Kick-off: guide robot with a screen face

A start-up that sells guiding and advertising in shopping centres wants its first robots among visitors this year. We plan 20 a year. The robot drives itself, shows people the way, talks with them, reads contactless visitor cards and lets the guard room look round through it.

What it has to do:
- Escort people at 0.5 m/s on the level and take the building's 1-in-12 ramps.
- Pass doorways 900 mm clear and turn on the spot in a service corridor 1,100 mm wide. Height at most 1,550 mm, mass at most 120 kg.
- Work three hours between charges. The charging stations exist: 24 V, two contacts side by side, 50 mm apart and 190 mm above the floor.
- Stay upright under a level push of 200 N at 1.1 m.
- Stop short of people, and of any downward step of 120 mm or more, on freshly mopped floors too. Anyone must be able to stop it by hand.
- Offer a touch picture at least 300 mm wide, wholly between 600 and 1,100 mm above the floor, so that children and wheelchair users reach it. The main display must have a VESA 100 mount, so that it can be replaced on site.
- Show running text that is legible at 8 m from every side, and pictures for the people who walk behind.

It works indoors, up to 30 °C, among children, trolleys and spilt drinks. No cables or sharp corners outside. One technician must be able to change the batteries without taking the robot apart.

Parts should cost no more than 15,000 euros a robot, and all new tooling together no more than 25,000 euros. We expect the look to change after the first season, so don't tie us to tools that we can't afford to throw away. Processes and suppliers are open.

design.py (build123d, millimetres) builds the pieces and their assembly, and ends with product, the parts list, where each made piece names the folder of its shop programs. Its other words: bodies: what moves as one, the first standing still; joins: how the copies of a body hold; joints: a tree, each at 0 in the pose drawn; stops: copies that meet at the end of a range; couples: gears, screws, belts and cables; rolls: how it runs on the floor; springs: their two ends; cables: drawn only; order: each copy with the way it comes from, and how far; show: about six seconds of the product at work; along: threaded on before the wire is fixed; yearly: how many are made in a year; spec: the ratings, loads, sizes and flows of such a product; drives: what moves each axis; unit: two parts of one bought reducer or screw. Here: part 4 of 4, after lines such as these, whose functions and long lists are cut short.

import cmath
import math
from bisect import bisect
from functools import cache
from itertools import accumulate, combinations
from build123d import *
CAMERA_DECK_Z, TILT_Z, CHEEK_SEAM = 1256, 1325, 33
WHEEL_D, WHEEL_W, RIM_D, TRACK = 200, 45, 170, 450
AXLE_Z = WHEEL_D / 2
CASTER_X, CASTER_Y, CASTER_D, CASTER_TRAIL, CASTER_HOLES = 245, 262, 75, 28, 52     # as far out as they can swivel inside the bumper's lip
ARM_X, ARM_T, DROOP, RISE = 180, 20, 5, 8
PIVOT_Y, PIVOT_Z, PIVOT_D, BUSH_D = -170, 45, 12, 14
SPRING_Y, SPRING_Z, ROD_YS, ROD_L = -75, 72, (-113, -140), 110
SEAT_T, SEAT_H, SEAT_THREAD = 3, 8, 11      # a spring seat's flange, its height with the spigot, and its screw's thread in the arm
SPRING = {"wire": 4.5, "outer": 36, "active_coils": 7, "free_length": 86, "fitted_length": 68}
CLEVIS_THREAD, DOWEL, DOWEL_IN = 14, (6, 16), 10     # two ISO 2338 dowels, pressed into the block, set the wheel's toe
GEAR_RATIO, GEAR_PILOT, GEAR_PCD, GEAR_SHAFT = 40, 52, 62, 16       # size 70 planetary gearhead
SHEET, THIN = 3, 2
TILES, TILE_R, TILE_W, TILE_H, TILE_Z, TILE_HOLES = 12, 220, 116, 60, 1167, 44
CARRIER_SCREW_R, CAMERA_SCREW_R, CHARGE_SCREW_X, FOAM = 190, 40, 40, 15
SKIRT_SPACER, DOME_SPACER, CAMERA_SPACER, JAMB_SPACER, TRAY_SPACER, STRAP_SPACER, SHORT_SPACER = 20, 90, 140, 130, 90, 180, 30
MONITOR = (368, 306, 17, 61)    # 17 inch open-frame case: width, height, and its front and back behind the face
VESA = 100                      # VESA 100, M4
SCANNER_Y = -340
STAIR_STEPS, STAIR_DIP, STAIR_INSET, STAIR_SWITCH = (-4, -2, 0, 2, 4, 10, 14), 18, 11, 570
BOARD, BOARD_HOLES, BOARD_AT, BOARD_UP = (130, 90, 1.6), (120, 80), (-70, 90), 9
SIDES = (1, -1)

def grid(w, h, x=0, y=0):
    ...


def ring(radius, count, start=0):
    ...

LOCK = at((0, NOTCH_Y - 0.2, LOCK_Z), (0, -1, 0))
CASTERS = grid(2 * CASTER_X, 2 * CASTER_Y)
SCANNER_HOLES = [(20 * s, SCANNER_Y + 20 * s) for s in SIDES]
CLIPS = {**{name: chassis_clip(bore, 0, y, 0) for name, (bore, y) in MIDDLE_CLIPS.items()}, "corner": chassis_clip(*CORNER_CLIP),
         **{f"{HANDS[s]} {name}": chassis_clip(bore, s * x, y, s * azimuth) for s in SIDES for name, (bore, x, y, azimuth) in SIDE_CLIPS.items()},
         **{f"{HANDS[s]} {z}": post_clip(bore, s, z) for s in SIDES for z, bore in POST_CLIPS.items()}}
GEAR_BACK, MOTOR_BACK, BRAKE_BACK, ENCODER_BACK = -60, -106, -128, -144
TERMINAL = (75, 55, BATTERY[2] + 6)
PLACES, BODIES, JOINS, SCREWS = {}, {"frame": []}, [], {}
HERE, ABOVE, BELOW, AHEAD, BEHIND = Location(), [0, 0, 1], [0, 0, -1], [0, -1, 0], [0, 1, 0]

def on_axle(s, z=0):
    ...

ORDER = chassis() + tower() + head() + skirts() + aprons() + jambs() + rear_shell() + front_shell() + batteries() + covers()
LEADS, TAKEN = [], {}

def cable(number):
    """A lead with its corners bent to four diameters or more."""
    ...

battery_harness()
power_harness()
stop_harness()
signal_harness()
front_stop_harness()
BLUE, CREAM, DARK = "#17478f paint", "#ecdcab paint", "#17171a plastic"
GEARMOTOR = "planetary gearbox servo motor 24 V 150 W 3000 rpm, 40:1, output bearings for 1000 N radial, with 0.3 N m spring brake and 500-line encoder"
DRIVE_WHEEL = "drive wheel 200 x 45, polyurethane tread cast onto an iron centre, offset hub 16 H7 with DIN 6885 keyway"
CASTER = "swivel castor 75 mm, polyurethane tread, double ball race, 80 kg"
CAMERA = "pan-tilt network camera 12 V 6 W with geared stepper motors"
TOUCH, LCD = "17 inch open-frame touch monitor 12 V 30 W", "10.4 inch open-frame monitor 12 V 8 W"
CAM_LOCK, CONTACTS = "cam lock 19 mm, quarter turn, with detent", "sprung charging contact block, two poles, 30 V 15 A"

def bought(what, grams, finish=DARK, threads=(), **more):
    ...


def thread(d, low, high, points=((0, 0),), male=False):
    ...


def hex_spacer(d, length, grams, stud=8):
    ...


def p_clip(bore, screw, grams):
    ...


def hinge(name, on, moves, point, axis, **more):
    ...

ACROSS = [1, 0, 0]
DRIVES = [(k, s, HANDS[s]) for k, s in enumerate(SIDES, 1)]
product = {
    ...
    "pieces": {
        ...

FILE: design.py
        "Motor rotor": bought(GEARMOTOR, 330, "steel"),
        "Motor brake": bought(GEARMOTOR, 320, "zinc steel"),
        "Motor encoder": bought(GEARMOTOR, 30),
        "E-clip": {"bought": "DIN6799 9"},
        "Dowel": {"bought": f"ISO2338 {DOWEL[0]}x{DOWEL[1]}"},
        "Wheel": bought(DRIVE_WHEEL, 1520, "grey paint", material="cast iron"),
        "Tyre": bought(DRIVE_WHEEL, 460, "grey rubber", material="rubber"),
        "Pivot bush": bought("flanged bronze bush 12 x 14 x 10", 5, "bronze", material="phosphor bronze"),
        "Bump stop": bought("rubber buffer 25 x 10, stud M6", 13, "black rubber", thread(6, 0, -6, male=True), material="rubber"),
        "Droop stop": bought("rubber buffer 20 x 20, stud M6", 12, "black rubber", thread(6, 0, -6, male=True), material="rubber"),
        "Glide": bought("nylon glide 25 x 8, steel stud M8 x 10", 9, DARK, thread(8, 0, -10, male=True)),
        "Rail sleeve": bought(f"aluminium spacer sleeve 18 x 8.4 x {SHORT_SPACER}", 16, "aluminium", material="aluminium"),
        "Globe seal": bought("self-adhesive closed-cell EPDM sponge seal, L-section 15 x 9, joined into a ring", 7, "#ecdcab rubber", material="foam"),
        "Sealing washer": bought("bonded sealing washer M5, 9 x 1, steel with an NBR lip", 0.3, "zinc steel", material="steel"),
        "Caster plate": bought(CASTER, 210, "zinc steel"),
        "Caster fork": bought(CASTER, 200, "zinc steel"),
        "Caster wheel": bought(CASTER, 150, "grey rubber"),
        "Bumper": bought("rubber safety edge with dust lip, 1300 long, 24 V, 8k2 end resistor", 600, "black rubber", material="rubber EPDM"),
        "Bumper cap": bought("end cap of the rubber safety edge", 6, "black rubber", material="rubber EPDM"),
        "Battery": bought("sealed lead battery 12 V 38 Ah", 13800, "dark grey plastic", thread(6, TERMINAL[2], TERMINAL[2] - 11, [(s * TERMINAL[0], TERMINAL[1]) for s in SIDES])),
        "Battery fuse": bought("terminal fuse 40 A 58 V on an M6 holder", 55, "red plastic"),
        "Fuse boot": bought("clip-on insulating boot for a terminal fuse", 10, "red rubber", material="rubber"),
        "Pole boot": bought("clip-on insulating boot for a ring terminal", 5, "black rubber", material="rubber"),
        "Battery socket": bought("keyed two-pole battery connector 50 A, fixed half", 35, "grey plastic"),
        "Battery plug": bought("keyed two-pole battery connector 50 A, free half with latch", 35, "grey plastic"),
        "Battery guard": bought("battery monitor with low-voltage cut-off at 21 V, 20 A, USB", 130, "blue plastic"),
        "Charge block": bought(CONTACTS, 130, threads=thread(4, 0, 10, [(s * CHARGE_SCREW_X, 0) for s in SIDES])),
        "Charge pin": bought(CONTACTS, 35, "copper"),
        "Fuse block": bought("rail fuse block 32 V: drives 30 A, logic 15 A, charge 15 A, brake release 2 A", 180, "white plastic"),
        "Terminal block": bought("rail terminal block, 24 V and 0 V, 57 A", 160, "grey plastic"),
        "Contactor": bought("DC contactor 24 V coil, 40 A, with mirror contact and pre-charge stage", 540, "grey plastic"),
        "Charge relay": bought("two-pole normally open relay module 20 A, 24 V coil fed from its input side, with enable and inhibit inputs and a mirror contact", 140, "white plastic"),
        "Charge diode": bought("blocking diode module 45 V 30 A, Schottky, on an insulated base", 90, "black paint"),
        "Dock switch": bought("coded magnetic switch M12 x 1, 24 V 0.25 A, 1 NO, range 20", 25, DARK, thread(12, -25, 40, male=True)),
        "Switch nut": {"bought": "ISO4035 M12x1"},
        "Tilt sensor": bought("two-axis gyro-compensated inclination sensor 24 V 1 W, two switching outputs", 90, "orange plastic"),
        "Safety relay": bought("configurable two-channel safety relay 24 V 8 W: 24 inputs, two 8k2 edge inputs, six 2 A outputs, two-axis speed monitor", 420, "yellow plastic"),
        "Brake relay": bought("relay module 24 V 2 A for two brake coils, with varistors and a diode-coupled release input", 70, "white plastic"),
        "Converter 12 V": bought("DC-DC converter 24 V to 12 V, 15 A", 700, "aluminium"),
        "Converter 5 V": bought("DC-DC converter 24 V to 5 V, 10 A", 220, "dark grey plastic"),
        "Servo driver": bought("servo driver 24 V, 10 A, 20 A peak, with safe torque off and encoder output", 260, "#2b4f7a paint"),
        "Computer": bought("fanless embedded computer 12 V 35 W", 2400, "dark grey paint"),
        "Motion controller": bought("two-axis motion controller with yaw gyro 12 V 3 W", 220, "aluminium"),
        "Amplifier": bought("audio amplifier with microphone input 12 V 6 W", 160, "black paint"),
        "Distributor": bought("fused distribution block 12 V, twelve ways", 150, "green plastic"),
        "Ticker fuses": bought("fused distribution block 5 V, four ways of 2 A", 70, "green plastic"),
        "Wireless unit": bought("wireless LAN bridge with antenna 12 V 4 W", 200, "white plastic"),
        "Rail": bought("top-hat rail IEC 60715 35 x 7.5", 130, "zinc steel", material="steel"),
        "Touch monitor": bought(TOUCH, 2500, "black paint", thread(4, -MONITOR[3], 7 - MONITOR[3], grid(VESA, VESA))),
        "Touch glass": bought(TOUCH, 640, "#cfe0ff plastic"),
        "Rear monitor": bought(LCD, 900, "black paint"),
        "Rear glass": bought(LCD, 240, "#cfe0ff plastic"),
        "LED tile": bought("amber LED matrix tile 32 x 16, 5 V 2 W, 120 Hz", 110, "#b85a14 plastic", thread(3, 0, 7, [(s * TILE_HOLES / 2, 0) for s in SIDES])),
        "Camera base": bought(CAMERA, 260, CREAM, thread(4, 0, 8, ring(CAMERA_SCREW_R, 3, 30))),
        "Camera fork": bought(CAMERA, 130, CREAM),
        "Camera head": bought(CAMERA, 100, CREAM),
        "Camera lens": bought(CAMERA, 8),
        "Laser scanner": bought("laser range scanner 12 V 3 W with stop-field, slow-field and fault outputs for 24 V", 160, threads=thread(3, 0, 6, [(x, y - SCANNER_Y) for x, y in SCANNER_HOLES])),
        "Range sensor": bought("ultrasonic range sensor 12 V 0.2 W, RS-485 bus in and out", 22),
        "Stair sensor": bought(f"time-of-flight laser sensor, range 1000, set to {STAIR_SWITCH}, 24 V 30 mA, PNP light-on, 1 ms, three-core lead", 20),
        "Heat sensor": bought("passive infrared sensor module 5 V", 12, "white plastic"),
        "Low camera": bought("USB camera module 5 V 1 W", 20),
        "Card reader": bought("contactless card reader, USB, 5 V 1 W", 35),
        "Microphone": bought("electret microphone in a rubber holder", 2, "#d8c795 plastic"),
        "Speaker": bought("oval loudspeaker 8 ohm 3 W", 60),
        "Pod lamp": bought("LED lamp module 12 V 1 W", 18, "white plastic"),
        "Fan": bought("fan 80 x 25 with finger guard, 12 V 1.5 W", 85),
        "Stop button": bought("latching emergency stop button 22 mm, 40 mm head, 2 NC", 60, "red plastic", thread(22, 0, -14, male=True)),
        "Key switch": bought("key switch 22 mm, 24 V 15 A", 70, "chrome", thread(22, 0, -14, male=True)),
        "Reset button": bought("flush push button 22 mm, 1 NO", 35, "blue plastic", thread(22, 0, -14, male=True)),
        "Release button": bought("key-operated switch 22 mm, spring return, key comes out only when off, 24 V 2 A, 1 NO and 1 NC", 70, "chrome", thread(22, 0, -14, male=True)),
        "Panel nut": bought("panel nut M22 x 1", 4, threads=thread(22, 0, 5)),
        "Lock body": bought(CAM_LOCK, 22, "chrome", thread(19, 0, -16, male=True)),
        "Lock plug": bought(CAM_LOCK, 14, "chrome", thread(4, -18, -9)),
        "Lock body nut": bought("panel nut M19 x 1", 4, "zinc steel", thread(19, 0, 3)),
        "Lock cam": bought("cranked cam 35 mm with 7 mm square", 11, "zinc steel", material="steel"),
        "Gusset": bought("cast corner bracket for 30 x 30 profile", 26, "aluminium", material="aluminium"),
        "Slot nut": bought("T-slot nut M6 with spring ball, slot 8", 10, "zinc steel", thread(6, -0.6, -8.2), material="steel"),
        "Deck grommet": bought("rubber grommet 58, for 3 mm sheet", 8, "black rubber", material="rubber"),
        "Head grommet": bought("rubber grommet 58, for 2 mm sheet", 7, "black rubber", material="rubber"),
        "Skirt spacer": hex_spacer(5, SKIRT_SPACER, 8),
        "Dome spacer": hex_spacer(5, DOME_SPACER, 38),
        "Camera spacer": hex_spacer(5, CAMERA_SPACER, 60),
        "Clip spacer": hex_spacer(6, SHORT_SPACER, 19, 10),
        "Tray spacer": hex_spacer(6, TRAY_SPACER, 60),
        "Strap spacer": hex_spacer(6, STRAP_SPACER, 121),
        "Wide washer": bought("heavy washer DIN 7349, 6.4 x 17 x 3", 4.6, "zinc steel", material="steel"),
        "Wide washer M5": bought("heavy washer DIN 7349, 5.3 x 15 x 2", 2.4, "zinc steel", material="steel"),
        "Wide washer M4": bought("heavy washer DIN 7349, 4.3 x 12 x 1.6", 1.2, "zinc steel", material="steel"),
        "Wedge lock washer": bought("wedge-locking washer pair, 5.4 x 9 x 1.8", 0.5, "zinc steel", material="steel"),
        "Short spacer": hex_spacer(6, SHORT_SPACER, 19),
        "Chassis grommet": bought("rubber grommet 16, for 8 mm plate", 2, "black rubber", material="rubber"),
        "Harness clip": p_clip(17, 6, 13),
        "Upper harness clip": p_clip(15, 6, 12),
        **{f"Lead clip {bore}": p_clip(bore, screw, 1 + bore / 4) for bore, screw, _ in CLIPS.values() if screw == 4},
        "Ring terminal": bought("crimp ring terminal M6, 6 mm2", 2, "zinc steel", material="copper"),
        "Threaded rod": {"bought": f"ROD M8x{ROD_L}"},
        "Nut": {"bought": "ISO4032 M8"},
        "Lock nut": {"bought": "ISO7040 M8"},
        "Clinch nut M4": {"bought": "CLINCH M4"},
        "Clinch nut M5": {"bought": "CLINCH M5"},
        "Clinch nut M6": {"bought": "CLINCH M6"},
        "Standoff": {"bought": f"STANDOFF M3x{SHEET + BOARD_UP}"},
        "Insert": {"bought": "INSERT M4x8"},
        **SCREWS},
    "bodies": BODIES,
    "joins": JOINS,
    "joints": [
        *(joint for _, s, hand in DRIVES for joint in (
            hinge(f"{hand} suspension", "frame", f"{hand} arm", (s * ARM_X, PIVOT_Y, PIVOT_Z), ACROSS, range=[-DROOP, RISE], holds_by="load"),     # it rises over a sill and droops into a hollow
            hinge(f"{hand} wheel", f"{hand} arm", f"{hand} wheel", (s * TRACK / 2, 0, AXLE_Z), ACROSS),
            hinge(f"{hand} rotor", f"{hand} arm", f"{hand} rotor", on_axle(s, GEAR_BACK).position, ACROSS))),
        *(joint for k, (x, y) in enumerate(CASTERS, 1) for joint in (
            hinge(f"caster swivel {k}", "frame", f"fork {k}", (x, y, 88), ABOVE),
            hinge(f"caster wheel {k}", f"fork {k}", f"caster {k}", (x, y + CASTER_TRAIL, CASTER_D / 2), ACROSS))),
        hinge("camera pan", "frame", "camera fork", (0, 0, CAMERA_DECK_Z + 24), ABOVE, range=[-170, 170]),
        hinge("camera tilt", "camera fork", "camera head", (0, 0, TILT_Z), [-1, 0, 0], range=[-25, 90]),
        # The belly door has no hinge: unlocked, it is tipped out and lifted off its hooks; it is listed with the frame
        hinge("door lock", "frame", "lock", LOCK.position, AHEAD, range=[0, 90], holds_by=["Lock body-1", "Lock plug-1"])],
    "stops": [stop for k, _, hand in DRIVES for stop in (
        {"joint": f"{hand} suspension", "at": -DROOP, "between": [f"Swing arm-{k}", f"Droop stop-{k}"]},
        {"joint": f"{hand} suspension", "at": RISE, "between": [f"Swing arm-{k}", f"Bump stop-{k}"]})],
    "couples": [{"follows": f"{hand} rotor", "drive": f"{hand} wheel", "ratio": GEAR_RATIO, "between": [f"Motor rotor-{k}", f"Gearhead output-{k}"], "unit": True} for k, _, hand in DRIVES],
    "springs": [{"copy": f"Suspension spring-{k}", "from": [f"{hand} arm", [s * ARM_X, SPRING_Y, SPRING_Z + SEAT_T]],
                 "to": ["frame", [s * ARM_X, SPRING_Y, SPRING_Z + SEAT_T + SPRING["fitted_length"]]]} for k, s, hand in DRIVES],
    # 0.48 N m x 40 x 0.85 at each wheel, of which speeding up on a 5 degree ramp takes half; 3000 rpm / 40 on a 200 wheel is 0.79 m/s
    "drives": [*({"joint": f"{hand} wheel", "by": [f"Motor stator-{k}", f"Motor rotor-{k}"], "rated": 16, "peak": 30, "speed": 450, "brake": True} for k, _, hand in DRIVES),
               {"joint": "camera pan", "by": ["Camera base-1", "Camera fork-1"], "rated": 0.15, "peak": 0.2, "speed": 100},
               {"joint": "camera tilt", "by": ["Camera fork-1", "Camera head-1"], "rated": 0.1, "peak": 0.15, "speed": 100}],
    "rolls": {"along": AHEAD, "wheels": [*([f"{hand} wheel", f"Tyre-{k}"] for k, _, hand in DRIVES), *([f"caster wheel {k}", f"Caster wheel-{k}"] for k in range(1, 5))]},
    # Red, black and blue leads and the chassis strap are single cores; every other lead has its cores and return in one sheath
    # Rails:
    #   24 V supply: two 12 V 38 Ah batteries, each with a 40 A fuse on its plus pole and a plug that isolates it; their sockets lie in series, 6 mm2 to the fuse block
    #   24 V drives: 30 A fuse, contactor with pre-charge, servo drivers (10 A each, 14 A at peak torque), on 4 mm2 red and black
    #   24 V logic, 9 A: 15 A fuse, 2.5 mm2 to key switch, battery guard and terminal block, then 1.5 mm2 to both converters and the safety relay (brown),
    #     which feeds stair and tilt sensors (0.25 A) and brakes (0.6 A)
    #   24 V brake release: 2 A fuse ahead of key switch and battery guard, key-operated release, brake relay
    #   24 V charge, 10 A: rear pins, both poles of the charge relay, blocking diode (5 W, into the deck), 15 A fuse. The battery can feed neither the pins nor the relay's coil:
    #     the dock feeds the coil, also at a flat battery, while the dock switch sees the dock's magnet and the safety relay doesn't inhibit it. Off the dock the pins are dead.
    #   12 V, 10 A: converter, distributor, then computer, three monitors, camera, scanner, motion controller, amplifier, wireless unit, sensor board (brown)
    #   5 V, 5 A: converter, 1.5 mm2 to four 2 A fuses, 0.75 mm2 from each to three LED tiles (1.2 A); between these groups the links carry data only
    #   5 V, 30 mA: made on the sensor board, for its chips and the heat sensor
    #   0 V: terminal block, tied to a bare spot on the chassis
    # Each motor (orange) and encoder (green) goes to its servo driver, which the motion controller commands (grey); each brake (yellow) goes to the brake relay.
    # Safety relay (yellow), in: both stop buttons in series, bumpers, seven stair sensors (on while they see floor), tilt sensor (on under 1 and under 6 degrees), the scanner's fields,
    #   reset button, release, the mirror contacts of contactor and charge relay, the motion controller's call to leave the dock, each wheel's speed from its driver.
    #   Out: torque-off inputs of both drivers, contactor, brake relay, the charge relay's inhibit, state to the motion controller. The drives stay off until the charge relay is open.
    #   A trip drops torque, contactor and brakes within 0.1 s. The brakes pull 240 N at the floor, of which the tyres pass 212 N when dry (friction 0.5) and 113 N when wet (0.25).
    #   The relay allows 0.6 m/s only within 1 degree of level, where the robot stands in 150 dry and 250 wet. Beyond that it allows 0.3 m/s, from which
    #   it stands in 70 dry and 200 wet down a 5 degree ramp; at 6 degrees it trips. The controller cruises at 0.5 m/s, and slows and squares up ahead of the ramps in its map.
    #   The scanner's slow field reaches 1500 beyond the bumper and its stop field 500. With the stop field taken, and always in reverse,
    #   the relay allows only 0.06 m/s, from which the robot stands within the bumper's 7.5 mm of stroke.
    #   After a bumper, stair or tilt stop it may creep away from that side; after a stop button or the release it waits for the reset button.
    #   Only while an attendant holds the release turned with its key are the brakes open and the motors off, so that the robot can be pushed, also when it is switched off.
    # Sensor board (white): two RS-485 buses of six and nine range sensors, heat sensor, fans; pod lamps (red and black). Amplifier: speakers and microphone.
    # Computer (grey): monitors, ticker, both cameras with pan and tilt, scanner, card reader, sensor board (RS-232), wireless unit, battery guard.
    "cables": [cable(k) for k in range(len(LEADS))],
    "order": ORDER,
    "show": [{"light": True, "seconds": 0.3},
             {"move": {"camera pan": -60, "camera tilt": 35}, "seconds": 0.8},
             {"move": {"camera pan": 60, "camera tilt": -25}, "seconds": 1.3},
             {"move": {"roll": 800, "camera pan": 0, "camera tilt": 0}, "seconds": 2},
             {"move": {"roll": 1200, "camera pan": 150, "camera tilt": 20}, "seconds": 1.6}],
    "spec": {"size": [796, 882, 1372], "grams": 100000, "volts": 24, "watts": 200, "run_hours": 3,
             "mates": [["Monitor bracket-1", "VESA 100"]]},
}
